I am back from a brand that sells gadgets online under its own name. It wants a folding camera quadcopter for beginners of 14 and up, who fly in the living room or garden and watch the picture on a phone. It expects to sell 200,000 a year.

What they asked for:

- Flying weight 120 g, and ten minutes of hovering on a charge. Supply 3.7 V and 18 W in hover, so that spare packs stay cheap to post.
- Folded with its blades on, it fits the 160 × 175 × 55 mm tray of their mailing box.
- Arms stay open in flight, yet fold by hand with no more than 5 N at the rotor.
- Live picture of 640 × 480 at 25 frames a second. The pilot can aim the view by hand from level to 35° down.
- It holds its place over an indoor floor without steering. Control reaches 50 m outdoors.
- The pack changes without tools, and charges within 5 hours from the micro-USB leads they already supply.
- A blocked rotor does no lasting harm, and the user can stop all rotors on the aircraft itself.
- Dry weather, 0 to 40 °C.

Returns are their sore point, mostly broken blades and knocks in the post. It should survive a 1 m fall onto a wooden floor, and a customer should be able to change a propeller with one small screwdriver. Blade guards will follow as an accessory, so leave somewhere to fix them. They also want a new look each season without paying for a new body.

It will sell at about 50 dollars, which leaves us 14 dollars boxed.

We would build it in our usual kind of factory: toolroom, presses, moulding, circuit assembly, printing and packing, with local suppliers for springs, castings, turned and headed parts, plating, rubber, motors and cells.

# The design

**What each rotor has to lift**

At 120 g each rotor would lift 30 g. My parts add up to more: body 30, boards and screws 13, pack 33, nose camera 2.5, four arms 44, four rotors 13 g. That is about 136 g, or 34 g a rotor, so I size for 34 g. I estimate 4.2 mN·m at 5,050 rpm for that, and 50 g with 6 mN·m at 6,100 rpm on a charged cell.

**Big slow rotors, and arms that pass each other**

| Question | Option | At the brief's limits | Result |
|---|---|---|---|
| Rotor | 80 mm, on short arms | Lift power goes as 1/diameter, so 1.7 times as much: 12.5 / 1.7 = 7 minutes to an empty cell | Loses |
| | 134 mm | About 18 W in all | Chosen |
| Drive | Brushed motor, direct | Gives about 1.1 mN·m; hover needs 4.2 | Fails |
| | Brushless, direct | Enough torque, but a three-phase stage for each rotor | Loses on price |
| | Brushed, geared 6.36:1 | 6 / 6.36 = 0.94 mN·m plus losses | Chosen |
| Folding | All arms to the same angle | Cup centres 23 mm apart, cups 27 mm wide | Collide |
| | Front arms above rear arms | 2 × 32 mm = 64 mm high | Too tall |
| | Front arms outside rear ones | Centres 29 mm apart, 2 mm free | Chosen |

The rotors stand at x ±73 and y ±74.5 mm, which leaves 12 mm between blade tips side by side. The discs overlap the body's corners and pass about 3 mm above its back. Two propellers turn each way, so their torques cancel.

The rear arms fold first, by 132.7°, until their cups bear on the body's waist. The front arms follow by 110°.

**One gear stage in an open cup**

An 8.5 × 20 mm coreless motor drives an 11-tooth pinion against a 70-tooth gear of module 0.3. In hover the motor turns at 5,050 × 6.36 = 32,100 rpm, against 53,000 free. At full torque the teeth carry 6 mN·m / 10.5 mm = 0.57 N.

A 2 mm steel shaft runs in two 2 × 5 × 2.5 mm ball bearings, 11.1 mm apart. A head on the shaft passes the 0.5 N of lift to the lower bearing. The gear's hub ends in a hexagon that turns the propeller, so the propeller's screw carries only thrust.

**A hinge that clicks without a spring**

Each arm turns on a 5 mm journal that is part of the bottom shell and, above it, on a sleeve of the top shell. Lift makes 0.5 N × 40 mm = 20 N·mm at the pivot, about 3 N on each end of the 6.6 mm hub. A screw clamps the upper cheek to the journal and leaves the arm free.

A square heel stops the arm when open. A knock from ahead on a front arm pushes it the way it folds.

The foot's cover plate runs on as a tongue, whose ridge clicks into notches in the lower cheek. I estimate 2.8 N at rest with 0.3 mm of preload. At the click the tongue is lifted 0.75 mm, so it presses with 7 N. On a 45° flank with friction of 0.3 that resists with 13 N, and 13 N × 6.9 mm = 90 mN·m. Friction spreads this from 60 to 130. The rotor's torque is 6 at most.

The pivots lie up to 131 mm apart, corner to corner, in two separate mouldings. Each journal's tip therefore has about 0.27 mm of room in the upper cheek's sleeve.

**A body whose look can change**

Two shells meet 21.3 mm above the ground. Two canopy panels cover most of the back, with two screws each from inside. A new season needs new panels only.

The power button is a tongue cut in the rear panel. It is also the stop: it trips the motor timer's break input, whether the program runs or not. In the front panel its middle would be only about 15 mm from the turning blades, and the side of a finger on it about half that. So it sits 3.5 mm ahead of the middle of the back, √(73² + 71²) − 67 = 35 mm from them, over a switch at the flight board's rear edge. A trial has to show that a hand keeps clear there.

**Two cameras**

The nose camera sits in a drum that tilts on two trunnions, with an O-ring on each for friction. A second camera looks down through the belly and measures drift. A Wi-Fi chip on its own board sends the picture. Both radios have quarter-wave wire aerials for the range.

The flight board floats between silicone rings, squeezed from 1.5 to 1.2 mm.

**Pack and current**

A 1,000 mAh cell gives 1.0 Ah / 4.8 A = 12.5 minutes, so ten minutes uses 80%. Peak current is 8.7 A. The blade connector has two 7 A contacts a pole.

The welded case slides in from the tail, and a thumb on its grip frees the latch. Floor rails stop it going in upside down. It charges at 0.3 A, which needs no fast charger. The charger reads the cell's temperature.

Each motor has one transistor and a shunt. The controller limits it to 2 A, and cuts all four when one stays there for 0.2 s.

**Wires past a folding joint**

Each motor's pair runs along the arm, round the hub and up into the hollow cheek. A gate in the arm's root lets the pair in with its plug already on. The rear pairs pass the pack in slotted ribs, 1.6 mm clear of it.

**Pieces and how they are made**

At this volume moulds pay for themselves, and they let the hinges, clicks and screw bosses come free with the shells, arms and feet. Moulded walls are mostly about 1 mm, with 0.6 to 1° of draft.

| Pieces | Material | Process and what it asks |
|---|---|---|
| Shells, canopies, camera halves, arms, feet, guard blanks, pack case | ABS | Moulded; slides only for vents, cooling slots, guard sockets and the tail lamp's hole |
| Nose window, lens cover | PC | Moulded in polished cavities |
| Propellers | PP, which bends in a crash | Moulded, two hands |
| Caps | ABS, chromed | Moulded, a slide for each hook |
| Main gears | Acetal | Moulded, three gates under the web |
| Pinions | PA6 | Moulded, gated on a collar |
| Rotor shafts | Stainless steel 420 | Headed, knurled, hardened, ground |
| Damping rings; tape and barometer foam | Silicone; foam | Die-cut |
| Aerials | Copper | Bent and tinned |
| Four boards | FR4 | Etched and assembled |

Motors, bearings, cameras, cell, connectors, switch, barometer, lamps, O-rings, foot pads and screws are bought.

**Building it, and mending it at home**

1. Fit the belly camera, video board and nose camera in the bottom shell, then the contact and flight boards.
2. Build each arm with its bearings, shaft, gear, motor and foot. Set it on its journal and plug it in.
3. Plug in the lamps, close the top shell and drive eight screws.
4. Add propellers and caps, then slide in the pack.

To change a propeller, pull off the cap and undo one screw. The clockwise rotors have left-hand screws, so that drag cannot loosen them. A motor change means opening the body.

**Check against the brief**

The trial of a hand at the button, the cell voltage for the landing and the costing are still to come, and each holds up the release.

| Target | Verdict |
|---|---|
| 120 g | Missed: about 136 g. The extra 16 g is over half the body's 30 g, and the body has a 1 m fall to survive. Question to the brand: is 136 g acceptable? |
| 10 minutes | To be tested; 80% of the cell by sums |
| 3.7 V, 18 W | 3.7 V met; 3.7 × 4.8 = 17.8 W to be tested |
| 160 × 175 × 55 mm folded | Met: about 145 × 155 × 49 mm, blades laid alongside |
| Stays open; folds under 5 N | To be tested; 130 mN·m / 40 mm = 3.3 N at worst |
| Picture, holding place, 50 m | To be tested |
| Level to 35° down | Met: 6° up to 42° down |
| Tool-free pack | Met |
| Charge in 5 hours | To be tested; 3.3 hours plus the taper |
| Blocked rotor, stop on the aircraft | Cut-off for a blocked rotor provided, to be tested; stop provided, 35 mm from the blades, and a trial has to show that a hand keeps clear |
| 0 to 40 °C, dry; 1 m fall; knocks in the post | To be tested |
| Propeller with one screwdriver | Met |
| Guard fixing | Met: a socket in each cup, closed by a blank |
| New look | Met: two panels |
| 14 dollars | Not costed: bought parts, mouldings, assembly and box have to be priced before release; served by brushed motors with one transistor each, and by moulded-in hinges and clicks |

Trade-offs, and what they leave open:

- Lift falls to about 41 g a rotor at 3.7 V, only a fifth above hover. So the controller reads the cell's voltage and lands the aircraft by itself before the lift runs out; tests have to set the voltage for that, and it may shorten the flight. If that leaves less than ten minutes, the pack needs a cell that sags less.
- An arm forced past its folded stop should yield from about 17 N at the cap. Drops in the mailing box have to show that the post stays below that; if not, the arm's root must be strengthened.
- The gears run open to dirt. Flights from sand and grass will tell whether the cup needs a cover.
- The room in the hinges lets the body's seam step by about 0.13 mm.
- The video board's boost converter is worked out but untried. It must first hold its 3.8 V on the bench, down to 2.5 V at its input.

design.py (build123d, millimetres) builds the pieces and their assembly, and ends with product, the parts list, where each made piece names the folder of its shop programs. Its other words: bodies: what moves as one, the first standing still; joins: how the copies of a body hold; joints: a tree, each at 0 in the pose drawn; after: joints that move first; holds_by: the pair that keeps a setting, or hand, or load; stops: copies that meet at the end of a range; couples: gears, screws, belts and cables; followers: pushed along until they touch; cables: drawn only; order: each copy with the way it comes from, and how far; show: about six seconds of the product at work; comes_out: pulls right out; limbs: a latch, tab or flap that bends as part of its piece; yearly: how many are made in a year; spec: the ratings, loads, sizes and flows of such a product; drives: what moves each axis; tools: tool points with their payload; balances: it walks, flies, swims or balances. Part 1 of 3:

FILE: design.py
"""Folding camera quadcopter: four geared rotors on folding arms, two cameras and a slide-in pack. The nose points to -y."""

import functools
import math

from build123d import *


UP, DOWN, FORWARD, BACK = [0, 0, 1], [0, 0, -1], [0, -1, 0], [0, 1, 0]
WALL = 1.1  # shells and arms
RIB = 1.0
DRAFT = math.tan(math.radians(1))
FINE_DRAFT = math.tan(math.radians(0.6))  # ribs, bosses and bores
CRUSH = 0.2  # interference of crush ribs and of the corners of pegs: twice a moulding's tolerance
SEAT_PLAY, CRUSH_RIBS = 0.1, range(30, 360, 60)  # between the ribs a seat is clear
GLUE_GAP = 0.1
LEAD_IN = 0.3
BOSS, PILOT, CLEAR, HEAD_ROOM = 3.2, 1.1, 1.6, 3.1  # for 1.4 mm thread-forming screws
BIG_BOSS, BIG_PILOT, BIG_CLEAR, BIG_HEAD_ROOM = 3.6, 1.35, 2, 3.5  # for 1.7 mm ones

# Axes. Stubs and arms are drawn along +x from their pivot, and fold toward -y.
PIVOT_X, PIVOT_Y = 40.5, 51.3
ARM_ANGLE = 35.5  # open arm to the x axis
REACH = 40  # pivot to rotor
FOLD, FOLD_NESTED = 132.7, 110  # the rear cups fold until they bear on the waist, the front ones nest outside them
CORNERS = [(1, -1), (1, 1), (-1, 1), (-1, -1)]
CORNER_NAMES = ["front left", "rear left", "rear right", "front right"]

# Body. An outline is a list of corners (x, y, radius); the body's are given for the half at +x.
SPLIT = 21.3  # where the shells meet
BELLY = 8.8
FLOOR = BELLY + WALL
NOSE, TAIL = -68.5, 58
TAIL_BLOCK_W, TAIL_BLOCK_END = 9.7, 60.2
CHIN, TUNNEL_MOUTH = -64.7, 54.5  # the bottom shell's ends
PLAN = [(16.4, NOSE, 0), (22.2, -46.5, 60), (21.9, 38, 80), (18.5, TAIL, 4), (TAIL_BLOCK_W, TAIL, 0), (TAIL_BLOCK_W, TAIL_BLOCK_END, 2)]
RIM_PLAN = [(16.1, CHIN - 5, 0), *PLAN[1:3], (17.5, TAIL + 6, 0)]
BELLY_PLAN = [(12.6, CHIN - 5, 0), (17.9, -46.5, 60), (18.1, 38, 80), (17.6, TAIL + 6, 0)]
RIM_BAND, BILGE_R = 2.2, 2.4
CHIN_R, CHIN_RISE, CHIN_START = 6.4, 2.6, -42
ROOF_ROWS = [  # y, crown height, crease x
    (-74, 31.7, 14.7), (-60, 35, 14.7), (-38, 38.6, 14.6), (-20, 39.9, 14.2), (0, 40, 13.3), (24, 38.6, 11.7), (46, 35.8, 10), (68, 32.7, 9.2)]
CROWN_RISE, SHOULDER_SLOPE, CREASE_BLEND = 0.55, 0.5, 1.0
WAIST_PLAN = [(31, 40, 0), (18.5, 21.5, 0), (18.5, -17.8, 0), (31, -35.8, 0)]
WAIST_X, SILL_Z, COVE_H = 18.9, 22.4, 3.6
DECK_PLAN = [(TAIL_BLOCK_W + 0.3, 50.4, 0), (30, 43.4, 0), (30, 66, 0), (TAIL_BLOCK_W + 0.3, 66, 0)]  # the lower decks beside the tail block
DECK_DROP = 1.0
VENT_FIRST, VENT_PITCH, VENTS = -14.2, 6.5, 6
VENT_W, VENT_Z, VENT_H, VENT_LEAN = 1.4, 12.6, 3.4, 0.8

# Canopy
SEAMS = [[(15.8, -59.7), (24, -47.5)], [(14.2, -19.9), (24, -7.2)], [(10.1, 45.4), (24, 38.4)]]  # each from the crease outward
SEAM = 0.3
CANOPY_SCREWS = [(-53, 31), (-24.6, 34.4), (-14.2, 34.7), (40, 31.4)]  # y, and the height of the boss's end
DECK_OPENINGS = [(17, -48.5, -28.6), (14, -10.2, 36)]  # half width, from y, to y
BUTTON_Y, BUTTON_R, BUTTON_NECK, BUTTON_ROOT, BUTTON_SLOT = -3.5, 4.15, 1.75, 2.7, 0.6  # as far from the blades as the flight board reaches
SIGN_R, SIGN_W, SIGN_GAP, SIGN_DEPTH = 2.8, 0.7, 2.4, 0.2  # the ring and bar sunk in the button
SWITCH_Y, SWITCH_H, SWITCH_TRAVEL = -5.8, 9, 0.25
POST_Y, POST_GAP = -6.5, 0.25  # the button's post over the switch

# Nose window and lamps
BROW_Z, BROW_END = 24.6, -65.3  # the top shell's lower edge over the camera
CHEEK_END = -62.2  # the bottom shell's cheeks beside the camera
WINDOW_W, WINDOW_SIDE_Z, WINDOW_TOP = 14.5, 29.6, 31.7
WINDOW_BACK = NOSE + 1.25
WING_X, WING_T = 12.2, 1.2  # the window's wings behind the shell's wall
LAMP_D, LAMP_X, LAMP_Y, LAMP_Z = 3, 8, -62, 28.2
TAIL_LAMP_Y, TAIL_LAMP_Z = 55.7, 27.5

# Stubs and forks
STUB_W, STUB_CHAMFER, STUB_ROOT = 8.5, 1.5, -38  # half width
STUB_BOTTOM, STUB_TOP = 16.2, 28.7
FORK_BOTTOM, FORK_TOP, STUB_WALL = 17.8, 25.5, 1.3
BLEND_W, BLEND_H = 3.8, 2.4  # stub's top into the body's side
JOURNAL, JOURNAL_TOP, JOURNAL_PLAY, COLLAR_D = 5, 25.9, 0.2, 7
JOURNAL_STEP, JOURNAL_TIP, SLEEVE_END = 22.7, 3.3, 22.9  # a sleeve of the upper cheek reaches into the arm, over the journal's thinner tip
SLEEVE_BORE = 3.5  # all four tips go in however the two shells have shrunk, and no sleeve can stand so far off as to pinch its arm
PLAY_BELOW, PLAY_ABOVE = 0.05, 0.1  # of the arm between its collars
FORK_SPARE = 1.5  # degrees that a fork leaves beyond the folded arm
HINGE_SCREW_Z, JOURNAL_CORE, JOURNAL_CORE_TOP = 26.9, 2.7, 19.1
BODY_SCREW, BODY_SCREW_Z = (-18.4, 3.7), 20.1

# Fold detent. The foot's plate ends in a tongue, whose ridge rides on a notched track on the lower cheek.
# It lets go at about 90 mN m (60 to 130 with the friction), with 22 MPa of tension in the tongue; the rotor's torque is 6 mN m at most.
TRACK_R, TRACK_H, TRACK_ENDS = (6, 7.8), 0.5, (20, -152)
TONGUE_TIP, TONGUE_T = 5.2, 1.2
RIDGE_R, RIDGE_L, RIDGE_CREST, RIDGE_FLANK = 6.9, 1.6, 0.3, 45
NOTCH_DEPTH, PRELOAD = 0.45, 0.3  # the ridge is drawn free, so far into its notch

# Arm, cup and foot
ARM_W, ARM_CHAMFER = 7, 1.3  # half width
ARM_BOTTOM, ARM_TOP = 18.6, 25.2
CUP_R, CUP_IN_R, CUP_TOP = 13.5, 11.6, 32
LOBE_R, LOBE_IN_R = 6, 4.2
DECK_BOTTOM, DECK_TOP = 26.9, 27.9
AIR_HOLE, AIR_HOLE_R, AIR_HOLE_ANGLES, PINION_HOLE = 4.4, 7.4, (-118, -28, 28, 118), 5  # in the deck
TOWER_D, TOWER_BOTTOM, TOWER_TOP = 7.4, 15.6, 29.2
HUB_RIBS = (55, 95, 135, 180)  # carry the heel's load on its stop to the hub
ROOT_ROOF, ROOT_ROOF_END = 1.8, 8  # thicker where the upper cheek hides it, since the wires' slot leaves it to carry the arm's twist
WIRE_R, WIRE_W, WIRE_SLOT = 4.7, 1.8, (-40, -150)  # the wires' way round the hub, and where they climb out
WIRE_GATE = 1.2  # opens that slot through the root's rim, so that a lead is laid in with its plug on
COVER = 1.0
FOOT_SCREWS = [(18.6, 0), (REACH + 2.5, 9.3), (REACH + 2.5, -9.3)]
FOOT_SCREW_Z, FOOT_BOSS_Z = 19.8, 20.7
FOOT_W, FOOT_BOTTOM, FOOT_HEEL, FOOT_SLOPE = 6.2, 1, 32.6, 41
FOOT_SLOTS, FOOT_SLOT_W, FOOT_SLOT_Z = (26.1, 30.7), 1.1, (8.8, 17.4)
PAD_D = 9
GUARD_W, GUARD_Z, GUARD_H, GUARD_SEAT_R = 7.7, 23.4, 4.4, 12.4  # the blank in the guard's socket
GUARD_PEG, GUARD_LAND, GUARD_PEG_Y, GUARD_PAD_R = 2, 0.2, 4, 11.2

# Drive
MODULE, GEAR_TEETH, PINION_TEETH = 0.3, 70, 11
SHIFT, BACKLASH = 0.3, 0.08
RATIO = GEAR_TEETH / PINION_TEETH
MOTOR_X = REACH - MODULE * (GEAR_TEETH + PINION_TEETH) / 2
MOTOR_D, MOTOR_L, MOTOR_SHAFT, MOTOR_SHAFT_L = 8.5, 20, 1, 5
MOTOR_END_PLAY = 0.25
CRADLE_RIBS, CRADLE_PLAY, CRADLE_TOP = (0, 140, 220), 0.05, 9.5  # in the foot, round the can's lower end
GEAR_BOTTOM, GEAR_TOP = 29.8, 31.8
GEAR_HOLE, GEAR_HOLE_R, GEAR_HOLES, GEAR_HOLE_TURN = 3.5, 6.05, 6, -7
GEAR_RIM_IN, GEAR_WEB = 18, 1
GEAR_HUB, SPIGOT, SPIGOT_TOP = 4.7, 3.3, 42.5  # the spigot is a hexagon
PINION_BOTTOM, PINION_TOP, PINION_COLLAR, PINION_BORE = 28.2, 31.9, 4.2, 0.95
TOOTH_LEAD_IN = 0.3
BEARING_BORE, BEARING_D, BEARING_W = 2, 5, 2.5  # MR52ZZ
SHAFT_HEAD, SHAFT_HEAD_H = 2.8, 0.8  # the head takes the thrust to the lower bearing
END_PLAY = 0.2  # what is left when the shaft's end meets the floor of the gear's bore
SHAFT_TIP, SHAFT_TOP, KNURL = 1.8, 37.5, (30, 35.2)  # the tip is thinner, so that its knurl passes the bearings
SHAFT_PILOT = 1.7  # beyond the knurl it slips into the spigot without stretching it
GEAR_BORE = 1.75  # 3% tight, which acetal bears for good

# Propeller
PROP_R = 67
BLADE_PLAN = [(0, -2.8, 0), (21, -8.5, 22), (PROP_R, -4.5, 3), (PROP_R, 4.9, 3.4), (21, 8.6, 22), (0, 3, 0)]
BLADE_ROWS = [(3, 42.4, 24, 1.3), (12, 42.2, 21, 1.15), (22, 42, 17, 1.0), (45, 41.8, 15, 0.9), (69, 41.7, 14, 0.85)]  # radius, height, angle, thickness
CAMBER_R = 42
ROOT_BLEND = [(3, 2.9, 2), (4.9, 3.3, 1), (7.2, 3.4, 0.4)]  # where a blade swells into the hub: radius, half chord, half thickness
HUB_R, HUB_BOTTOM, HUB_TOP, HUB_WEB = 4.55, 40, 45.1, 1
STEM_R, STEM_BOTTOM = 2.8, 35.9
CAP_R, CAP_H, CAP_HOLE = 4.3, 4, 1.5
HUB_WELL = 7.2  # under the cap
HOOK_W, HOOK_T, HOOK_Y, HOOK_BARB, HOOK_TIP = 1.1, 1, 3.7, 0.3, 39.2  # the cap's two hooks reach through the hub, and are pinched or pulled to free it
HOOK_ROOM = 0.55  # behind a hook, whose tip bends in by 0.35
PROP_ANGLES = [56.5, 127.5, 58, 121]

# Nose camera, drawn with its lens along +z
TILT_Y, TILT_Z, TILT_DOWN = -58.1, 17.3, 20
TILT_RANGE = [-26, 22]
DRUM_R, DRUM_W, DRUM_WALL = 7.4, 11.5, 1.1  # half width
BAY_W, BAY_END, BAY_SILL = DRUM_W + 0.3, -52.3, 12.1
BEZEL_Z, BEZEL_PLAN = 10.8, [(7.2, -6.2, 5.8), (7.2, 6.2, 5.8)]
COLLAR_Z, COLLAR_PLAN = 7.8, [(5.8, -6.8, 0.5), (8.7, 0, 0.5), (5.8, 6.8, 0.5)]
BEZEL_STEPS, BEZEL_STEP_W, BEZEL_STEP_H = 3, 0.55, 0.25
LENS_D, LENS_SEAT, MODULE_SEAT = 7.4, 9.3, 8.3
DOME_R, DOME_T, DOME_TOP, DOME_RIM, PC_INDEX = 16.6, 1, 1.3, 2.9, 1.585  # the lens cover
TRUNNION, TRUNNION_END, RING_X = 4.5, 14.7, 13.1
RING_BORE, RING_CORD = 3, 1
DRUM_SCREW_X, DRUM_SCREW_Z, DRUM_SPIGOT, DRUM_SPIGOT_L = 8.8, -1.5, 3, 0.5
SENSOR_W, SENSOR_H, SENSOR_LENS = 8, 3.6, 5.2  # camera module
DOWN_CAMERA_Y = -34.5

# Pack
PACK_W, PACK_FRONT, PACK_END, PACK_WALL = 16.4, -9.5, 68, 0.95  # half width
PACK_BOTTOM, PACK_SPLIT, PACK_TOP = FLOOR + 0.1, 17.1, 22.9
PACK_PLAY = 0.2
CELL, CELL_Y, TAPE = (30, 42, 10), 7, 0.4
BULKHEAD_Y = CELL_Y + CELL[1] + 0.3  # shuts the cell's room off from the latch
EAR_W, GRIP_W, GRIP_RIBS, GRIP_PITCH = 18.2, 14, 3, 1.8  # the grip stands out of the tail, and its ears stop on the tunnel's mouth
RAIL_X, RAIL_TOP, RAIL_LEAD_IN = 15.3, 11.3, 3  # the floor's rails run in rebates of the tray; upside down, the pack butts on them
ROOF_RAIL_X, ROOF_RAIL_END = 7, 24
GUIDE_RIBS = (8.9, TUNNEL_MOUTH - 0.5)  # one backs the rim where a folded cup bears, the other is the mouth's jamb
LATCH_W, LATCH_TIP, LATCH_ROOT, LATCH_SLOT, LATCH_BEND = 7, 51.2, 66, 1, 5.4  # a tongue of the tray's floor: the thumb that grips the pack frees it
BARB_W, BARB_Y, BARB_H, BARB_PLAY = 3, 53.5, 0.9, 0.2
LIP_W, LIP_END = 8, 56.3  # the belly runs on behind the window that the barb catches in
THUMB_Y, THUMB_H = 59.2, 1.5
LEDGE_X = 13.4

# Keepers: slotted ribs that hold the leads out of the pack's way. A dab of neutral silicone fixes the pair in each
KEEPER_DEPTH = 1.5
STUB_KEEPER, STUB_KEEPER_TOP = (-22, -2), JOURNAL_TOP  # in each rear stub, where it keeps the slack of the fold
GUTTER_X, GUTTER_TOP, GUTTER_KEEPERS = 18.85, SPLIT - 0.2, (22, GUIDE_RIBS[0], -4)  # beside the pack
LAMP_LANE, LAMP_SLOT, LAMP_KEEPERS = -4.6, 1.4, [CANOPY_SCREWS[k] for k in (3, 2, 0)]  # under the roof, each tied to a canopy boss

# Boards
BOARD = 1.0
FLIGHT_Z, FLIGHT_PLAN = 23.7, (-17, 17, -47.5, -2)
FLIGHT_SCREWS = [(side * 14, y) for y in (-44.5, -15.9) for side in (1, -1)]
FLIGHT_POST, FLIGHT_HOLE, WASHER_D, WASHER_H = 3, 3.6, 5, 0.3  # the screws seat on the posts, and the board floats between two rings at each
DAMPER_D, DAMPER_H, DAMPER_FITTED = 5.2, 1.5, 1.2  # squeezed by a fifth
DAMPER_SEAT, POST_TOP = FLIGHT_Z - DAMPER_FITTED, FLIGHT_Z + BOARD + DAMPER_FITTED
FOAM_W, FOAM_H, BAROMETER_H = 5, 3, 0.95
MOTOR_SOCKETS = [(sx * 13.2, -36.6 if sy < 0 else -23, sx * 90) for sx, sy in CORNERS]  # x, y, turn
SIGNAL_SOCKETS = {"lamps": (7.8, -45.8, 0), "video": (-8.5, -45.4, 0), "tail": (-5.9, -16.4, 0)}
SIGNAL_WAYS = {"lamps": 4, "video": 3, "tail": 2}  # one way a lead, and no two plugs alike
MOTOR_PITCH, SIGNAL_PITCH, CONTACT_PITCH = 2, 1.25, 2.5
POWER_X, POWER_Y = (4.6, 8.6), -18  # the plus and the minus lead on the flight board
POWER_FROM_X, POWER_Z = (-3, -6.5), 20.7  # and on the contact board
POWER_HOLE, SIGNAL_HOLE, AERIAL_HOLE = 1.2, 0.5, 0.7
BOARD_R = 1
BAROMETER = (10, -5.5)
FLIGHT_AERIAL, VIDEO_AERIAL = (-15, -9.5), (-9.7, -29.6)  # the second runs out into the front right stub, clear of all copper
AERIAL_D, AERIAL_RISE, AERIAL_L, AERIAL_BEND = 0.6, 4, 27, 1.2
VIDEO_Z, VIDEO_PLAN = 15.2, (-11, 11, -46, -19)
VIDEO_SCREWS = [(8.5, -37.4), (-8.3, -21.9)]
VIDEO_POSTS = [(8.3, -21.9), (-8.3, -43)]
VIDEO_LEADS = (SIGNAL_SOCKETS["video"][0], -38.8)
RIBBON_SOCKETS, RIBBON_WAYS, RIBBON_PITCH, RIBBON_MOUTH = [(0, -43.4, 0), (0, -21.6, 180)], (24, 8), 0.5, 2.55  # nose camera, down camera
CONTACT_Y, CONTACT_W = -12.4, 13.6  # the contact board's rear face and half width
CONTACT_X, USB_X = -5, 8.6
PACK_BOARD_Z, PACK_BOARD_PLAN = 13.2, (-15.2, 15.2, PACK_FRONT + 1.1, CELL_Y - 1)
CONTACT_Z = PACK_BOARD_Z + BOARD + 2.6
CONTACT_WAYS, BLADE_T, BLADE_H, BLADE_L = 4, 0.6, 2.8, 5.4
SOCKET_W, SOCKET_L, SOCKET_H, FUNNEL = 5.8, 8.5, 4.6, 0.75  # half width; a funnel catches its blade so far to either side
SOCKET_PIN_Y = PACK_FRONT + 0.1 + SOCKET_L + 1.5
CELL_LEADS, THERMISTOR_LEAD, CELL_PAD_Y = (5.5, 10.5), 8, 3.4


# ---------------------------------------------------------------- drawing aids


def whole(half):
    """The outline that is symmetric about x = 0, from its corners at +x."""
    return [*half, *((-x, *rest) for x, *rest in reversed(half))]


def oblong(x0, x1, y0, y1, radius=0):
    return [(x0, y0, radius), (x1, y0, radius), (x1, y1, radius), (x0, y1, radius)]


def contour(corners, z=0, inset=0):
    """The wire at height z through corners that run anticlockwise, moved in by inset."""
    points = [Vector(c[0], c[1], z) for c in corners]
    arcs = []
    for k, (_, _, radius) in enumerate(corners):
        come, go = (points[k] - points[k - 1]).normalized(), (points[(k + 1) % len(points)] - points[k]).normalized()
        turn = math.atan2(come.cross(go).Z, come.dot(go))
        inward = Vector(0, 0, 1).cross(come + go).normalized()
        tip = points[k] + inward * (inset / math.cos(turn / 2))
        radius = max(radius - math.copysign(1, turn) * inset, 0.15) if radius else 0
        leg = radius * abs(math.tan(turn / 2))
        arcs.append((tip - come * leg, tip + inward * math.copysign(radius / math.cos(turn / 2) - radius, turn), tip + go * leg))
    edges = []
    for arc, following in zip(arcs, arcs[1:] + arcs[:1]):
        if (arc[0] - arc[2]).length > 1e-6:
            edges.append(Edge.make_three_point_arc(*arc))
        edges.append(Edge.make_line(arc[2], following[0]))
    return Wire(edges)


def stack(corners, *levels):
    """An outline lofted straight through levels (z, inset): draft, chamfers and lead-ins."""
    return Solid.make_loft([contour(corners, z, inset) for z, inset in levels], ruled=True)


def drafted(corners, z0, z1, inset=0, slope=DRAFT):
    """An outline extruded from z0 to z1, narrowing by its draft."""
    return stack(corners, (z0, inset), (z1, inset + slope * abs(z1 - z0)))


def prism(corners, z0, z1, inset=0):
    return drafted(corners, z0, z1, inset, slope=0)


def turned(*profile, at=(0, 0)):
    """An upright round body from the points (radius, z) of its side."""
    with BuildPart() as body:
        with BuildSketch(Plane.XZ):
            with BuildLine():
                Polyline((0, profile[0][1]), *profile, (0, profile[-1][1]), close=True)
            make_face()
        revolve(axis=Axis.Z)
    return Pos(*at) * body.solid()


def pin(d, z0, z1, at=(0, 0), slope=FINE_DRAFT):
    """A round boss or bore, d across at z0 and narrowing toward z1."""
    return turned((d / 2, z0), (d / 2 - slope * abs(z1 - z0), z1), at=at)


def rod(d, z0, z1, at=(0, 0)):
    """A plain cylinder: a rod, or a hole where it is taken away."""
    return pin(d, z0, z1, at, 0)


def block(x0, x1, y0, y1, z0, z1, radius=0):
    return prism(oblong(x0, x1, y0, y1, radius), z0, z1)


def rib(x0, x1, y0, y1, tip, root, radius=0):
    """An upright rib or slot of these sizes at the height of its tip, thickening toward its root."""
    return stack(oblong(x0, x1, y0, y1, radius), (tip, 0), (root, -FINE_DRAFT * abs(root - tip)))


def boss(d, tip, root, at=(0, 0)):
    """A boss, d across at its tip and thickening toward its root."""
    return pin(d, tip, root, at, -FINE_DRAFT)


def bore(d, mouth, floor, at=(0, 0), lead=LEAD_IN):
    """A moulded hole, d across at its floor, with a lead-in at its mouth."""
    way, wide = math.copysign(1, floor - mouth), d / 2 + FINE_DRAFT * abs(floor - mouth)
    return turned((wide + lead + 0.01, mouth - way * 0.01), (wide, mouth + way * lead), (d / 2, floor), at=at)


def peg(d, root, tip, at=(0, 0)):
    """A peg with a lead-in at its tip."""
    return turned((d / 2, root), (d / 2, tip - math.copysign(LEAD_IN, tip - root)), (d / 2 - LEAD_IN, tip), at=at)


def polar(radius, degrees, centre=0):
    return (centre + radius * math.cos(math.radians(degrees)), radius * math.sin(math.radians(degrees)))


def hexagon(across):
    return [(*polar(across / math.sqrt(3), 60 * k), 0) for k in range(6)]


def row(count, pitch, middle=0):
    return [middle + pitch * (k - (count - 1) / 2) for k in range(count)]


def both_sides(*shapes, about=Plane.YZ):
    return [*shapes, *(s.mirror(about) for s in shapes)]


def at_corner(shape, corner):
    """A feature of the stub, drawn along +x from its pivot, at one of the body's corners."""
    shape = Pos(PIVOT_X, PIVOT_Y) * Rot(Z=ARM_ANGLE) * shape
    shape = shape.mirror(Plane.YZ) if corner[0] < 0 else shape
    return shape.mirror(Plane.XZ) if corner[1] < 0 else shape


def at_stubs(*shapes):
    return [at_corner(shape, corner) for shape in shapes for corner in CORNERS]


# ---------------------------------------------------------------- the skin


@functools.cache
def roof(drop=0):
    """All that lies under the body's back: a flat crown, a soft crease and a sloping shoulder on each side."""
    sections, wide = [], 36
    for y, top, crease in ROOF_ROWS:
        top -= drop
        crown = lambda x: (x, y, top - CROWN_RISE * (x / crease) ** 2)
        shoulder = lambda x: (x, y, top - CROWN_RISE - SHOULDER_SLOPE * (abs(x) - crease))
        inner, outer = crease - CREASE_BLEND, crease + CREASE_BLEND
        sections.append(Wire([
            *Wire.make_polygon([shoulder(-outer), shoulder(-wide), (-wide, y, 0), (wide, y, 0), shoulder(wide), shoulder(outer)], close=False).edges(),
            Edge.make_bezier(shoulder(outer), crown(crease), crown(inner)),
            Edge.make_bezier(crown(inner), (0, y, 2 * top - crown(inner)[2]), crown(-inner)),
            Edge.make_bezier(crown(-inner), crown(-crease), shoulder(-outer))]))
    return Solid.make_loft(sections)


@functools.cache
def waist(inset=0):
    """The scoop in the +x side that takes a folded cup: a sill, a cove and an upright flank."""
    sill = (PLAN[1][0] + 0.3 - inset / 2, SILL_Z - 0.2 - inset)
    flank = (WAIST_X - inset + 0.3, SILL_Z + COVE_H)
    with BuildPart() as scoop:
        with BuildSketch(Plane.XZ):
            with BuildLine():
                Polyline(flank, (flank[0] - 0.5, 46), (30, 46), (30, sill[1] - 2), sill)
                RadiusArc(sill, flank, 4.2 + inset)
            make_face()
        extrude(amount=50, both=True)
        add(stack(WAIST_PLAN, (15, 0.3 - inset), (47, -0.8 - inset)), mode=Mode.INTERSECT)
    return scoop.part


@functools.cache
def flanks(inset=0):
    """The upper body's plan with its draft and waist, open to the sky. With an inset it is a room, and reaches below the split."""
    with BuildPart() as body:
        add(drafted(whole(PLAN), SPLIT - bool(inset), 44, inset))
        add(both_sides(waist(inset)), mode=Mode.SUBTRACT)
    return body.part


def stub_plan():
    return [(STUB_ROOT, -STUB_W, 0), (STUB_W, -STUB_W, STUB_W - 0.3), (STUB_W, STUB_W, STUB_W - 0.3), (STUB_ROOT, STUB_W, 0)]


def upper_stub(inset=0, rise=0):
    """The upper half of a stub with its chamfer, which runs on into the blend if rise is given."""
    edge = STUB_TOP - STUB_CHAMFER - 0.4 * inset
    top, side = STUB_TOP - inset * STUB_WALL / WALL + rise, inset + DRAFT * (edge - SPLIT)
    return stack(stub_plan(), (SPLIT - bool(inset), inset), (edge, side), (top, side + top - edge))


def lower_stub(inset=0):
    if inset:
        return drafted(stub_plan(), SPLIT + 1, STUB_BOTTOM + (FORK_BOTTOM - STUB_BOTTOM) * inset / WALL, inset)
    return stack(stub_plan(), (SPLIT, 0), (STUB_BOTTOM + 0.5, 0.1), (STUB_BOTTOM, 0.6))


@functools.cache
def blends():
    """The coves in which the stubs' tops run up into the body."""
    cove = [(STUB_TOP - 0.3, -BLEND_W), (STUB_TOP + 0.5, -BLEND_W / 3), (STUB_TOP + BLEND_H, 0.6)]
    with BuildPart() as body:
        add(at_stubs(upper_stub(rise=BLEND_H + 0.2)))
        add(Solid.make_loft([contour(whole(RIM_PLAN), z, inset) for z, inset in cove]), mode=Mode.INTERSECT)
        add(roof(WALL + 0.15), mode=Mode.INTERSECT)
    return body.part


@functools.cache
def belly(inset=0):
    """The lower body: an upright band under the split, leaning sides, a round bilge and a rising chin. It runs on past the tunnel's mouth."""
    band, floor, front = SPLIT - RIM_BAND, BELLY + inset, CHIN + inset
    side = [(front + 0.3, floor + CHIN_RISE, CHIN_R - inset), (CHIN_START, floor - 0.05, 40), (TAIL + 9, floor - 0.05, 0), (TAIL + 9, 30, 0), (front - 0.2, 30, 0)]
    with BuildPart() as body:
        sections = [(RIM_PLAN, SPLIT + bool(inset), inset), (RIM_PLAN, band, inset + 0.07), (BELLY_PLAN, floor, inset * 0.7)]
        add(Solid.make_loft([contour(whole(plan), z, by) for plan, z, by in sections], ruled=True))
        fillet([e for e in body.edges().group_by(Axis.Z)[0] if abs(e.center().X) > 1], BILGE_R - inset)
        add(Plane.YZ * prism(side, -30, 30), mode=Mode.INTERSECT)
    return body.part


def arm_beam(inset=0):
    """The arm from its root to the cup: round on the side that folds, with a square heel on the other."""
    plan = [(-ARM_W, -ARM_W, ARM_W - 0.1), (REACH - 6, -ARM_W, 0), (REACH - 6, ARM_W, 0), (-ARM_W, ARM_W, 0)]
    edge = ARM_TOP - ARM_CHAMFER - 0.4 * inset
    top, side = ARM_TOP - inset, inset + DRAFT * (edge - ARM_BOTTOM)
    return stack(plan, (ARM_BOTTOM - bool(inset), inset), (edge, side), (top, side + top - edge))


@functools.cache
def foot_body(inset=0):
    """The wedge under the cup: round about the motor, sloping up to the cup's outer edge."""
    inner, outer = MOTOR_X - FOOT_W - 0.15, REACH + CUP_R - 1.4
    plan = [(inner, -FOOT_W, FOOT_W - 0.2), (outer, -FOOT_W, 4), (outer, FOOT_W, 4), (inner, FOOT_W, FOOT_W - 0.2)]
    slope, bottom = math.radians(FOOT_SLOPE), FOOT_BOTTOM + inset
    heel, top = FOOT_HEEL - inset * math.tan(slope / 2), bottom + 30 * math.tan(slope)
    with BuildPart() as body:
        add(drafted(plan, ARM_BOTTOM + 2 * bool(inset), bottom - 1, inset, FINE_DRAFT * 1.2))
        add(Plane.XZ * prism([(0, bottom, 0), (heel, bottom, 2), (heel + 30, top, 0), (0, top, 0)], -10, 10), mode=Mode.INTERSECT)
    return body.part


def chord(radius, height, angle, spots, lift=lambda t: 0):
    """Points across the blade at one radius, on its cambered middle line or raised by lift(t)."""
    return [(radius, t, height + t * math.tan(math.radians(angle)) - (t * t - 36) / (2 * CAMBER_R) + lift(t)) for t in spots]


@functools.cache
def blade():
    """One blade along +x with its leading edge, the higher one, at +y: it turns anticlockwise."""
    spots, sections = (-9.5, -5, 0, 5, 9.5), []
    for radius, height, angle, thick in BLADE_ROWS:
        half = lambda t: thick / 2 * (1 - 0.3 * ((t - 1) / 9.5) ** 2)
        upper, lower = (chord(radius, height, angle, spots, lambda t: side * half(t)) for side in (1, -1))
        back, face = (Edge.make_spline(points, parameters=spots) for points in (upper, lower))
        sections.append(Wire([back, Edge.make_line(upper[-1], lower[-1]), face, Edge.make_line(lower[0], upper[0])]))
    with BuildPart() as body:
        add(Solid.make_loft(sections))
        add(prism(BLADE_PLAN, 30, 50), mode=Mode.INTERSECT)
    return body.part


def root_blend():
    _, height, angle, _ = BLADE_ROWS[0]
    middle = chord(0, height, angle, [0])[0][2] - 0.1
    return Solid.make_loft([Wire.make_ellipse(wide, thick, Plane((x, 0, middle), (0, *polar(1, angle)), (1, 0, 0))) for x, wide, thick in ROOT_BLEND])


def drum(side, inset=0):
    """The half of the camera's drum at +z or -z. With an inset it is a room, and reaches past the joint."""
    with BuildPart() as body:
        add(Plane.YZ * rod(2 * (DRUM_R - inset), -DRUM_W - 1, DRUM_W + 1))
        add(drafted(oblong(-DRUM_W, DRUM_W, -9, 9), -side * inset, side * 9, inset), mode=Mode.INTERSECT)
    return body.part


# ---------------------------------------------------------------- body


def fork_plan():
    """What a fork leaves free. One edge is the stop for the open arm's heel."""
    swing = math.radians(180 - FOLD - FORK_SPARE)
    beside_arm = lambda y: (y / math.tan(swing) - (ARM_W + 0.08) / math.sin(swing), y, 0)
    heel = -ARM_W - 0.05
    return [beside_arm(-14), (13, -14, 0), (13, 13, 0), (heel, 13, 0), (heel, 2.2, 0), (-9.5, 2.2, 0), (-9.5, -1, 0), beside_arm(-2)]


def fork_gap(end):
    """The opening in one shell's stub, from the split to the cheek at height end."""
    return stack(fork_plan(), (end, 0), (SPLIT + math.copysign(1, SPLIT - end), -0.08))


def heel_stop(root):
    """A buttress on the stub's side wall."""
    plan = [(-ARM_W - 1.2, 4.3, 0), (1 - ARM_W, 4.3, 0), (1 - ARM_W, STUB_W - 0.6, 0), (-ARM_W - 2.6, STUB_W - 0.6, 0)]
    return drafted(plan, SPLIT, root, slope=-FINE_DRAFT)


def panel_plan(front, rear, gap):
    """The canopy between two seams, from below the roof to above it, less a gap all round."""
    return prism(whole([(*corner, 0) for corner in (*front, *rear[::-1])]), 25, 45, gap)


def window_plan(play=0):
    """The nose window as seen from the front, x across and y up: straight below, arched above."""
    w, side, top = WINDOW_W - play, WINDOW_SIDE_Z - play, WINDOW_TOP - play
    bottom = BROW_Z if play else BROW_Z - 2
    with BuildSketch() as outline:
        with BuildLine():
            Polyline((-w, side), (-w - 0.12, bottom), (w + 0.12, bottom), (w, side))
            ThreePointArc((w, side), (0, top), (-w, side))
        make_face()
    return outline.face()


def nose_notches():
    """The top shell's openings over the camera and for the window."""
    return [rib(-25, 25, NOSE - 6, BROW_END, BROW_Z, SPLIT - 1), Solid.extrude(Plane.XZ.offset(-NOSE - 1.6) * window_plan(), (0, -6, 0))]


def tail_notch():
    """The top shell's opening over the pack's grip"""
    return rib(-22, 22, TUNNEL_MOUTH, TAIL + 30, PACK_TOP + PACK_PLAY, SPLIT - 1)


@functools.cache
def upper_room(inset=WALL):
    """The inside of the top shell. Its ceiling is higher in the nose and the tail block, where no canopy lies on it."""
    with BuildPart() as lofts:
        add(rib(-22, 22, NOSE - 2, SEAMS[0][0][1] - 0.3 - inset, 42, 22))
        add(rib(inset - TAIL_BLOCK_W + 0.6, TAIL_BLOCK_W - inset - 0.6, SEAMS[2][0][1] + 0.3 + inset, TAIL + 6, 42, 22))
        add(roof(inset), mode=Mode.INTERSECT)
    with BuildPart() as room:
        add([roof(WALL + inset), lofts.part])
        add(flanks(inset), mode=Mode.INTERSECT)
        add(at_stubs(upper_stub(inset)))
    return room.part


def canopy_sockets():
    return [boss(BOSS + 0.3, z, 42, (0, y)) for y, z in CANOPY_SCREWS]


def hinge_counterbores():
    return at_stubs(boss(BIG_HEAD_ROOM, HINGE_SCREW_Z, STUB_TOP + 1))


def tail_lamp_hole():
    return Plane.ZX * pin(LAMP_D + GLUE_GAP + 0.05, TAIL_BLOCK_END + 1, TAIL_LAMP_Y, (TAIL_LAMP_Z, 0))


def cross_rib(x0, x1, y, tip, root):
    return rib(x0, x1, y - RIB / 2, y + RIB / 2, tip, root)


def keeper_slot(x, y, wide, mouth, way):
    """The slot for a pair of leads in a cross rib's tip. It opens upward (way 1) or downward (-1)."""
    return rib(x - wide / 2, x + wide / 2, y - RIB, y + RIB, mouth - way * KEEPER_DEPTH, mouth + way * 0.1)


def ceiling_fittings():
    """All that hangs inside the top shell"""
    sky = 42
    with BuildPart() as fittings:
        add([boss(BOSS + 2 * WALL, z - 1, sky, (0, y)) for y, z in CANOPY_SCREWS])
        # saddles on the camera's trunnions, each with a web to the side wall
        add(both_sides(rib(RING_X - 0.7, RING_X + 0.7, TILT_Y - 1.6, TILT_Y + 1.6, TILT_Z + 1, sky), rib(RING_X, 19, TILT_Y - 0.6, TILT_Y + 0.6, SPLIT + 0.6, sky)))
        # ribs behind the window's wings and round the tail lamp
        add(both_sides(cross_rib(WING_X + 0.8, WINDOW_W + 1.7, WINDOW_BACK + WING_T + 0.1 + RIB / 2, BROW_Z + 1.4, sky)))
        add(cross_rib(-LAMP_D, LAMP_D, TAIL_LAMP_Y + 1.1 + RIB / 2, TAIL_LAMP_Z - LAMP_D, sky))
        # keepers of the tail lamp's leads
        add([cross_rib(LAMP_LANE - 2, -BOSS / 2, y, z, sky) for y, z in LAMP_KEEPERS])
        add([keeper_slot(LAMP_LANE, y, LAMP_SLOT, z, -1) for y, z in LAMP_KEEPERS], mode=Mode.SUBTRACT)
        add(at_stubs(heel_stop(STUB_TOP)))
        add(upper_room(WALL / 2) + block(-25, 25, NOSE, TAIL, BELLY, SPLIT), mode=Mode.INTERSECT)
    return fittings.part


def roof_rails():
    """They hold the pack down from the tunnel's mouth on"""
    with BuildPart() as rails:
        add(both_sides(rib(ROOF_RAIL_X - WALL / 2, ROOF_RAIL_X + WALL / 2, ROOF_RAIL_END, TAIL_BLOCK_END - 0.6, PACK_TOP + PACK_PLAY, 42)))
        add(upper_room(WALL / 2), mode=Mode.INTERSECT)
    return rails.part


def journal_sleeve():
    """The upper cheek's collar, and the sleeve on which the top of the arm's hub runs."""
    r, shoulder = JOURNAL / 2, ARM_TOP + PLAY_ABOVE
    return turned((r - 0.2, SLEEVE_END), (r - 0.02, SLEEVE_END + 0.2), (r + 0.01, shoulder), (COLLAR_D / 2, shoulder), (COLLAR_D / 2 + 0.04, STUB_TOP - 0.5))


def make_top_shell():
    with BuildPart() as canopy_seat:
        add(panel_plan(SEAMS[0], SEAMS[2], 0))
        add(roof(WALL), mode=Mode.SUBTRACT)
    with BuildPart() as decks:
        add(both_sides(drafted(DECK_PLAN, 45, SPLIT + 1)))
        add(roof(DECK_DROP), mode=Mode.SUBTRACT)
    with BuildPart() as shell:
        # the body with its stubs, hollowed
        add(flanks())
        add(roof(), mode=Mode.INTERSECT)
        add([canopy_seat.part, decks.part], mode=Mode.SUBTRACT)
        add([*at_stubs(upper_stub()), blends()])
        add(upper_room(), mode=Mode.SUBTRACT)
        add(ceiling_fittings())
        # openings
        add([*at_stubs(fork_gap(FORK_TOP)), *nose_notches(), tail_notch()], mode=Mode.SUBTRACT)
        add([drafted(oblong(-w, w, y0, y1, 3), 43, 31) for w, y0, y1 in DECK_OPENINGS], mode=Mode.SUBTRACT)
        add([trunnion_seat(), tail_lamp_hole()], mode=Mode.SUBTRACT)
        add(roof_rails())
        # a sleeve for each journal, and a boss for each body screw
        add(at_stubs(journal_sleeve(), boss(BIG_BOSS, SPLIT, STUB_TOP - 0.5, BODY_SCREW)))
        add(at_stubs(bore(SLEEVE_BORE, SLEEVE_END, JOURNAL_TOP, lead=0.12), bore(BIG_PILOT, SPLIT, BODY_SCREW_Z + 6.7, BODY_SCREW)), mode=Mode.SUBTRACT)
        # screw holes
        add([*hinge_counterbores(), *canopy_sockets()], mode=Mode.SUBTRACT)
        add([*at_stubs(rod(BIG_CLEAR, JOURNAL_TOP - 1, STUB_TOP)), *[rod(CLEAR, z - 2, z + 1, (0, y)) for y, z in CANOPY_SCREWS]], mode=Mode.SUBTRACT)
    return shell.part


def trunnion_seat():
    return Plane.YZ * rod(TRUNNION + 0.2, -16, 16, (TILT_Y, TILT_Z))


def canopy_panel(front, rear, screws):
    with BuildPart() as bosses:
        add([boss(BOSS, z, 42, (0, y)) for y, z in screws])
        add(roof(WALL / 2), mode=Mode.INTERSECT)
    with BuildPart() as panel:
        add(flanks())
        add(panel_plan(front, rear, SEAM / 2 + 0.05), mode=Mode.INTERSECT)
        add(roof(), mode=Mode.INTERSECT)
        add(roof(WALL), mode=Mode.SUBTRACT)
        add(bosses.part)
        add([bore(PILOT, z, z + 3.7, (0, y), 0.2) for y, z in screws], mode=Mode.SUBTRACT)
    return panel.part


def make_front_canopy():
    with BuildPart() as canopy:
        add(canopy_panel(SEAMS[0], SEAMS[1], CANOPY_SCREWS[:2]))
    return canopy.part


def make_rear_canopy():
    with BuildPart() as slot:  # frees the power button but for its neck
        with BuildSketch(Plane.XY.offset(30)):
            for grow, mode in ((BUTTON_SLOT, Mode.ADD), (0, Mode.SUBTRACT)):
                with Locations((0, BUTTON_Y)):
                    Circle(BUTTON_R + grow, mode=mode)
                    Rectangle(2 * (BUTTON_NECK + grow), BUTTON_ROOT - BUTTON_Y, align=(Align.CENTER, Align.MIN), mode=mode)
        extrude(amount=15)
    with BuildPart() as relief:
        with BuildSketch(Plane.XY.offset(30)):
            with Locations((0, BUTTON_Y)):
                Circle(SIGN_R)
                Circle(SIGN_R - SIGN_W, mode=Mode.SUBTRACT)
                Rectangle(SIGN_GAP, SIGN_R + 0.2, align=(Align.CENTER, Align.MIN), mode=Mode.SUBTRACT)
                Rectangle(SIGN_W, SIGN_R + 0.2, align=(Align.CENTER, Align.MIN))
        extrude(amount=15)
        add(roof(SIGN_DEPTH), mode=Mode.SUBTRACT)
    with BuildPart() as post:
        add(boss(2, FLIGHT_Z + BOARD + SWITCH_H + POST_GAP, 42, (0, POST_Y)))
        add(roof(WALL / 2), mode=Mode.INTERSECT)
    with BuildPart() as canopy:
        add([canopy_panel(SEAMS[1], SEAMS[2], CANOPY_SCREWS[2:]), post.part])
        add([slot.part, relief.part], mode=Mode.SUBTRACT)
    return canopy.part


def camera_bay():
    return rib(-BAY_W, BAY_W, CHIN - 8, BAY_END, BELLY - 1, 30)


def tunnel_end():
    return stack(oblong(-30, 30, TUNNEL_MOUTH, TAIL + 20), (BELLY - 0.05, 0), (SPLIT + 1, -0.2))


@functools.cache
def lower_room(inset=WALL):
    with BuildPart() as room:
        add(belly(inset))
        add(rib(-30, 30, CHEEK_END + 0.1 - WALL + inset, TAIL + 10, BELLY, 24), mode=Mode.INTERSECT)
        add(at_stubs(lower_stub(inset)))
    return room.part


def body_counterbores():
    return at_stubs(boss(BIG_HEAD_ROOM, BODY_SCREW_Z, STUB_BOTTOM - 1, BODY_SCREW))


def vents():
    """The slits in the +x side, as far as the slide's blades reach."""
    slit = lambda y: [(y, VENT_Z, 0), (y + VENT_W, VENT_Z, 0), (y + VENT_W - VENT_LEAN, VENT_Z + VENT_H, 0), (y - VENT_LEAN, VENT_Z + VENT_H, 0)]
    return [Plane.YZ * drafted(slit(VENT_FIRST + k * VENT_PITCH), 24, 17) for k in range(VENTS)]


def detent_ridge(crest, root, length):
    """A ridge along +x, pointing down: the tongue's, or the notch that it sits in."""
    half = RIDGE_CREST / 2
    wide = half + (root - crest) / math.tan(math.radians(RIDGE_FLANK))
    return Plane.YZ * prism([(-half, crest, 0), (half, crest, 0), (wide, root, 0), (-wide, root, 0)], RIDGE_R - length / 2, RIDGE_R + length / 2)

def detent_track():
    """With a notch for the open arm, the nested one and the one that bears on the waist."""
    (inner, outer), top = TRACK_R, FORK_BOTTOM + TRACK_H
    with BuildPart() as track:
        with BuildSketch(Plane.XZ.rotated((0, 0, TRACK_ENDS[1]))):
            Polygon((inner - 0.1, FORK_BOTTOM - 0.3), (outer + 0.1, FORK_BOTTOM - 0.3), (outer, top), (inner, top), align=None)
        revolve(axis=Axis.Z, revolution_arc=TRACK_ENDS[0] - TRACK_ENDS[1])
        add([Rot(Z=-fold) * detent_ridge(top - NOTCH_DEPTH, top + 0.1, 2 * RIDGE_L) for fold in (0, FOLD_NESTED, FOLD)], mode=Mode.SUBTRACT)
    return track.part


def floor_rail():
    """It fills the bilge at +x, and widens the way in at the mouth."""
    plan = [(RAIL_X, PACK_FRONT + 1, 0), (23, PACK_FRONT + 1, 0), (23, TUNNEL_MOUTH, 0), (RAIL_X + 0.6, TUNNEL_MOUTH, 0), (RAIL_X, TUNNEL_MOUTH - RAIL_LEAD_IN, 0)]
    return drafted(plan, RAIL_TOP, BELLY, slope=-FINE_DRAFT)


def floor_fittings():
    """All that stands inside the bottom shell"""
    pocket = SENSOR_W / 2 + WALL
    with BuildPart() as fittings:
        # bosses and posts for the flight and video boards, and the contact board's guides
        add([boss(FLIGHT_POST - 0.05, POST_TOP, BELLY, at) for at in FLIGHT_SCREWS])
        add([Pos(*at) * Rot(Z=turn) * cross_rib(-DAMPER_D / 2, DAMPER_D / 2, 0, DAMPER_SEAT, BELLY) for at in FLIGHT_SCREWS for turn in (0, 90)])
        add(both_sides(cross_rib(FLIGHT_SCREWS[0][0], 22, FLIGHT_SCREWS[0][1], FORK_BOTTOM - 0.3, BELLY)))
        add([boss(BOSS, VIDEO_Z, BELLY, at) for at in VIDEO_SCREWS] + [boss(1.8, VIDEO_Z, BELLY, at) for at in VIDEO_POSTS])
        add(both_sides(rib(CONTACT_W - 0.8, CONTACT_W + 1.2, CONTACT_Y - BOARD - 1.6, CONTACT_Y + WALL, SPLIT - 1.3, BELLY)))
        # the pack's guides, the keepers of the rear motors' leads, and the down camera's pocket
        add(both_sides(*[cross_rib(PACK_W + PACK_PLAY + 0.15, 23, y, GUTTER_TOP, BELLY) for y in sorted({*GUIDE_RIBS, *GUTTER_KEEPERS})], floor_rail()))
        add(both_sides(*[keeper_slot(GUTTER_X, y, WIRE_W, GUTTER_TOP, 1) for y in GUTTER_KEEPERS]), mode=Mode.SUBTRACT)
        add(rib(-pocket, pocket, DOWN_CAMERA_Y - pocket, DOWN_CAMERA_Y + pocket, FLOOR + 1.6, BELLY))
        # the camera bay's walls, thick at the trunnions, and its sill, which is the camera's lower stop
        add(both_sides(rib(BAY_W + 0.2, BAY_W + 1.35, CHIN, BAY_END + 1.6, SPLIT - 0.8, BELLY)))
        add(both_sides(rib(BAY_W - 1, TRUNNION_END - 0.3, CHIN, TILT_Y + 3.6, SPLIT - 0.8, BELLY)))
        add(rib(-BAY_W - 0.5, BAY_W + 0.5, BAY_END - 1, BAY_END + 1.5, BAY_SILL, BELLY))
        add(belly(WALL / 2) + block(*FLIGHT_PLAN, SPLIT, POST_TOP + 1), mode=Mode.INTERSECT)
    return fittings.part


def stub_keepers():
    """One stands in each rear stub, as high as the journal"""
    with BuildPart() as keeper:
        add(cross_rib(-WIRE_W / 2 - RIB, WIRE_W / 2 + RIB, 0, STUB_KEEPER_TOP, FORK_BOTTOM - 0.5))
        add(keeper_slot(0, 0, WIRE_W, STUB_KEEPER_TOP, 1), mode=Mode.SUBTRACT)
    return [at_corner(Pos(*STUB_KEEPER) * Rot(Z=90) * keeper.part, corner) for corner in CORNERS if corner[1] > 0]


def journal():
    r, tip, shoulder = JOURNAL / 2, JOURNAL_TIP / 2, ARM_BOTTOM - PLAY_BELOW
    return turned(
        (COLLAR_D / 2 + 0.05, FORK_BOTTOM - 0.5), (COLLAR_D / 2, shoulder), (r + 0.04, shoulder), (r, JOURNAL_STEP - LEAD_IN), (r - LEAD_IN, JOURNAL_STEP),
        (tip, JOURNAL_STEP), (tip - 0.035, JOURNAL_TOP - 0.2), (tip - 0.2, JOURNAL_TOP))


def journal_cores():
    return at_stubs(boss(JOURNAL_CORE, JOURNAL_CORE_TOP, STUB_BOTTOM - 1))


def trunnion_cradle():
    """Half a round seat for each trunnion, with a way into it from above."""
    r, end = TRUNNION / 2 + 0.1, TRUNNION_END + 0.3
    way_in = [(TILT_Y - r, TILT_Z, 0), (TILT_Y + r, TILT_Z, 0), (TILT_Y + r + 0.2, SPLIT, 0), (TILT_Y - r - 0.2, SPLIT, 0)]
    return [trunnion_seat() & block(-end, end, CHIN, 0, 0, TILT_Z), Plane.YZ * prism(way_in, -end, end)]


def make_bottom_shell():
    cheek = [(BAY_W - 1, CHIN + 0.1, 0), (16, CHIN + 0.1, 0), (16.6, CHEEK_END - 0.05, 0), (BAY_W - 1, CHEEK_END - 0.05, 0)]
    lip = [(TUNNEL_MOUTH - 1, BELLY, 0), (LIP_END, BELLY, 0), (LIP_END, FLOOR - 0.5, 0), (LIP_END - 1, FLOOR, 0), (TUNNEL_MOUTH - 1, FLOOR, 0)]
    pocket = SENSOR_W / 2 + GLUE_GAP
    with BuildPart() as shell:
        # the belly with its stubs, hollowed
        add([belly(), *at_stubs(lower_stub())])
        add(lower_room(), mode=Mode.SUBTRACT)
        add([floor_fittings(), *at_stubs(heel_stop(FORK_BOTTOM - 0.5), boss(BIG_HEAD_ROOM + 1.9, SPLIT, FORK_BOTTOM - 0.5, BODY_SCREW))])
        add(stub_keepers())
        add(tunnel_end(), mode=Mode.SUBTRACT)
        add(both_sides(drafted(cheek, SPLIT, BROW_Z - 0.05)))
        # openings
        add([*at_stubs(fork_gap(FORK_BOTTOM)), camera_bay()], mode=Mode.SUBTRACT)
        add([*trunnion_cradle(), *both_sides(*vents())], mode=Mode.SUBTRACT)
        # hinges with their detents
        add(at_stubs(journal(), detent_track()))
        add([*at_stubs(bore(BIG_PILOT, JOURNAL_TOP, HINGE_SCREW_Z - 6.7)), *journal_cores()], mode=Mode.SUBTRACT)
        # screw holes
        add([*at_stubs(rod(BIG_CLEAR, BODY_SCREW_Z - 1, SPLIT + 1, BODY_SCREW)), *body_counterbores()], mode=Mode.SUBTRACT)
        add([bore(PILOT, POST_TOP, POST_TOP - 4.7, at, 0.15) for at in FLIGHT_SCREWS], mode=Mode.SUBTRACT)
        add([bore(PILOT, VIDEO_Z, VIDEO_Z - 3.7, at, 0.2) for at in VIDEO_SCREWS], mode=Mode.SUBTRACT)
        # seats of the contact board and the down camera
        add(rib(-CONTACT_W - 0.1, CONTACT_W + 0.1, CONTACT_Y - BOARD - 0.1, CONTACT_Y + 0.1, FLOOR, SPLIT), mode=Mode.SUBTRACT)
        add(stack(oblong(-pocket, pocket, DOWN_CAMERA_Y - pocket, DOWN_CAMERA_Y + pocket), (FLOOR, 0), (FLOOR + 1.3, -0.02), (FLOOR + 1.7, -0.4)), mode=Mode.SUBTRACT)
        add(rod(SENSOR_LENS + 0.4, BELLY - 1, FLOOR + 1, (0, DOWN_CAMERA_Y)), mode=Mode.SUBTRACT)
        # the lip that lifts the pack's barb, and the window that it drops into
        add(Plane.YZ * prism(lip, -LIP_W, LIP_W))
        add(block(-BARB_W - 0.5, BARB_W + 0.5, LATCH_TIP - 0.5, BARB_Y + BARB_PLAY, BELLY - 1, FLOOR + 1), mode=Mode.SUBTRACT)
    return shell.part


def make_nose_window():
    front, back, wing_top = Plane.XZ, -WINDOW_BACK, WINDOW_SIDE_Z - 0.6  # this plane's z runs forward
    with BuildPart() as window:
        extrude(front.offset(back) * window_plan(0.1), WINDOW_BACK - NOSE - 0.1, FORWARD)
        chamfer(window.faces().sort_by(Axis.Y)[0].edges(), 0.25)
        add(block(-WINDOW_W - 1, WINDOW_W + 1, NOSE - 1, NOSE + 0.25, BROW_Z + 0.7, BROW_Z + 1.2), mode=Mode.SUBTRACT)  # the line above its sill
        # wings behind the shell's wall, and legs that stand on the cheeks
        add(both_sides(front * block(WING_X, WINDOW_W + 0.55, BROW_Z, wing_top, back - WING_T, back)))
        add(both_sides(front * block(WING_X, WINDOW_W - 0.3, BROW_Z, wing_top, back - 0.5, back + 0.5)))
        add(both_sides(front * rib(WING_X + 0.2, WINDOW_W + 0.3, BROW_Z + 0.05, BROW_Z + 0.05 + WALL, 0.2 - CHEEK_END, back - 0.5)))
        # the lamps' sockets
        add(both_sides(front * boss(LAMP_D + 2 * WALL, 1 - LAMP_Y, back + 0.5, (LAMP_X, LAMP_Z))))
        add(both_sides(front * bore(LAMP_D + GLUE_GAP, 1 - LAMP_Y, back, (LAMP_X, LAMP_Z), 0.15)), mode=Mode.SUBTRACT)
    return window.part


# ---------------------------------------------------------------- nose camera


def trunnions(side):
    """Half of both trunnions, each with the groove of its friction ring."""
    r, root, w = TRUNNION / 2, RING_BORE / 2, 0.62 * RING_CORD
    groove = [(r, RING_X - w), (root, RING_X - w), (root, RING_X + w), (r, RING_X + w)]
    with BuildPart() as pair:
        add(both_sides(Plane.YZ * turned((r, DRUM_W - 0.6), *groove, (r, TRUNNION_END - LEAD_IN), (r - LEAD_IN, TRUNNION_END))))
        add(block(-20, 20, -5, 5, 0, side * 5), mode=Mode.INTERSECT)
    return pair.part


def barrel_room(inset=DRUM_WALL):
    return drafted(whole(BEZEL_PLAN), 0.5, MODULE_SEAT + DRUM_WALL - inset - 0.4 * (inset < DRUM_WALL), inset)


def drum_bosses(side, d):
    with BuildPart() as pair:
        add(both_sides(boss(d, 0, side * 9, (DRUM_SCREW_X, 0))))
        add(drum(side, DRUM_WALL / 2), mode=Mode.INTERSECT)
    return pair.part


def drum_counterbores():
    return both_sides(boss(HEAD_ROOM, DRUM_SCREW_Z, -DRUM_R - 1, (DRUM_SCREW_X, 0)))


def make_camera_front():
    with BuildPart() as front:
        add([drum(1), drafted(whole(COLLAR_PLAN), 0.5, COLLAR_Z), drafted(whole(BEZEL_PLAN), 0.5, BEZEL_Z), trunnions(1)])
        add(block(-4, 4, -DRUM_R - 1.3, -DRUM_R + 0.5, 0, 1.1))  # meets the belly at full tilt
        add([drum(1, DRUM_WALL), barrel_room()], mode=Mode.SUBTRACT)
        for step in range(1, BEZEL_STEPS + 1):
            add(prism(whole(BEZEL_PLAN), BEZEL_Z + 1, BEZEL_Z - BEZEL_STEP_H * step, 0.1 + BEZEL_STEP_W * step), mode=Mode.SUBTRACT)
        add([rod(LENS_D + 1.6, BEZEL_Z - 1, BEZEL_Z - 0.4), drum_bosses(1, BIG_BOSS), *both_sides(pin(DRUM_SPIGOT, 0.1, -DRUM_SPIGOT_L, (DRUM_SCREW_X, 0)))])
        add([rib(x - RIB / 2, x + RIB / 2, -1.5, 1.5, MODULE_SEAT - 2, MODULE_SEAT + 0.3) for x in row(2, SENSOR_W + RIB + 0.3)])  # locate the module
        add([bore(LENS_D, BEZEL_Z - 0.4, LENS_SEAT, lead=0.15), rod(SENSOR_LENS + 0.2, MODULE_SEAT - 1, BEZEL_Z)], mode=Mode.SUBTRACT)
        add(both_sides(bore(PILOT, -DRUM_SPIGOT_L, DRUM_SCREW_Z + 4.7, (DRUM_SCREW_X, 0), 0.15)), mode=Mode.SUBTRACT)
    return front.part


def make_camera_back():
    ribbon = (RIBBON_WAYS[0] + 1) * RIBBON_PITCH / 2 + 0.15
    with BuildPart() as back:
        add([drum(-1), trunnions(-1)])
        add(drum(-1, DRUM_WALL), mode=Mode.SUBTRACT)
        add(drum_bosses(-1, HEAD_ROOM + 2))
        add(both_sides(bore(DRUM_SPIGOT + 0.1, 0, -DRUM_SPIGOT_L, (DRUM_SCREW_X, 0), 0.15), rod(CLEAR, 0, -DRUM_R, (DRUM_SCREW_X, 0))), mode=Mode.SUBTRACT)
        add(drum_counterbores(), mode=Mode.SUBTRACT)
        add(block(-ribbon, ribbon, -0.9, 0.9, -DRUM_R - 1, -3, 0.5), mode=Mode.SUBTRACT)  # passes the ribbon's wide end
    return back.part


def make_lens_cover():
    """A dome of even wall. Its hollow back cancels the power of its front."""
    r, inner_r = (LENS_D - GLUE_GAP) / 2, DOME_R - DOME_T * (1 - 1 / PC_INDEX)
    on_dome = lambda radius, top, x: (x, top - radius + math.sqrt(radius**2 - x**2))
    front, back = ([on_dome(radius, top, x) for x in (0, rim / 2, rim)] for radius, top, rim in ((DOME_R, DOME_TOP, r), (inner_r, DOME_TOP - DOME_T, DOME_RIM)))
    with BuildPart() as lens:
        with BuildSketch(Plane.XZ):
            with BuildLine():
                ThreePointArc(*back)
                Polyline(back[2], (DOME_RIM + 0.1, 0), (r - 0.2, 0), (r, 0.2), front[2])
                ThreePointArc(*front)
                Line(front[0], back[0])
            make_face()
        revolve(axis=Axis.Z)
    return lens.part


# ---------------------------------------------------------------- arm


def arm_room(inset=WALL):
    """The channel in the arm and the hollow under the cup's deck."""
    ceiling = DECK_BOTTOM + (WALL - inset)
    return [arm_beam(inset), pin(2 * (CUP_R - inset), ARM_BOTTOM - 1, ceiling, (REACH, 0), DRAFT)]


def seat(d, mouth, floor, x):
    return bore(d + SEAT_PLAY, mouth, floor, (x, 0))


def crush_ribs(d, mouth, floor, x):
    """Pointed ribs in a seat, which the motor or the bearing flattens."""
    r, depth = 0.25, floor - mouth
    return [turned((0.05, mouth + 0.15 * depth), (r, mouth + 0.4 * depth), (r, floor), at=polar((d - CRUSH) / 2 + r, a, x)) for a in CRUSH_RIBS]


SEATS = {
    "motor": (MOTOR_D, ARM_BOTTOM + COVER + 0.1, DECK_BOTTOM, MOTOR_X),
    "upper bearing": (BEARING_D, TOWER_TOP, TOWER_TOP - BEARING_W, REACH),
    "lower bearing": (BEARING_D, TOWER_BOTTOM, TOWER_BOTTOM + BEARING_W, REACH)}


def guard_recess(play=0):
    """The shallow window in the cup's outer wall, out into the open."""
    window = oblong(-GUARD_W, GUARD_W, GUARD_Z - GUARD_H / 2, GUARD_Z + GUARD_H / 2)
    with BuildPart() as recess:
        add(Plane.YZ * stack(window, (REACH + 8, play + 0.1), (REACH + CUP_R + 1, play - 0.02)))
        add(rod(2 * GUARD_SEAT_R, 0, 40, (REACH, 0)), mode=Mode.SUBTRACT)
    return recess.part


def guard_holes():
    return [Plane.YZ * rod(GUARD_PEG, REACH + CUP_R, REACH + 9, (y, GUARD_Z)) for y in (-GUARD_PEG_Y, GUARD_PEG_Y)]
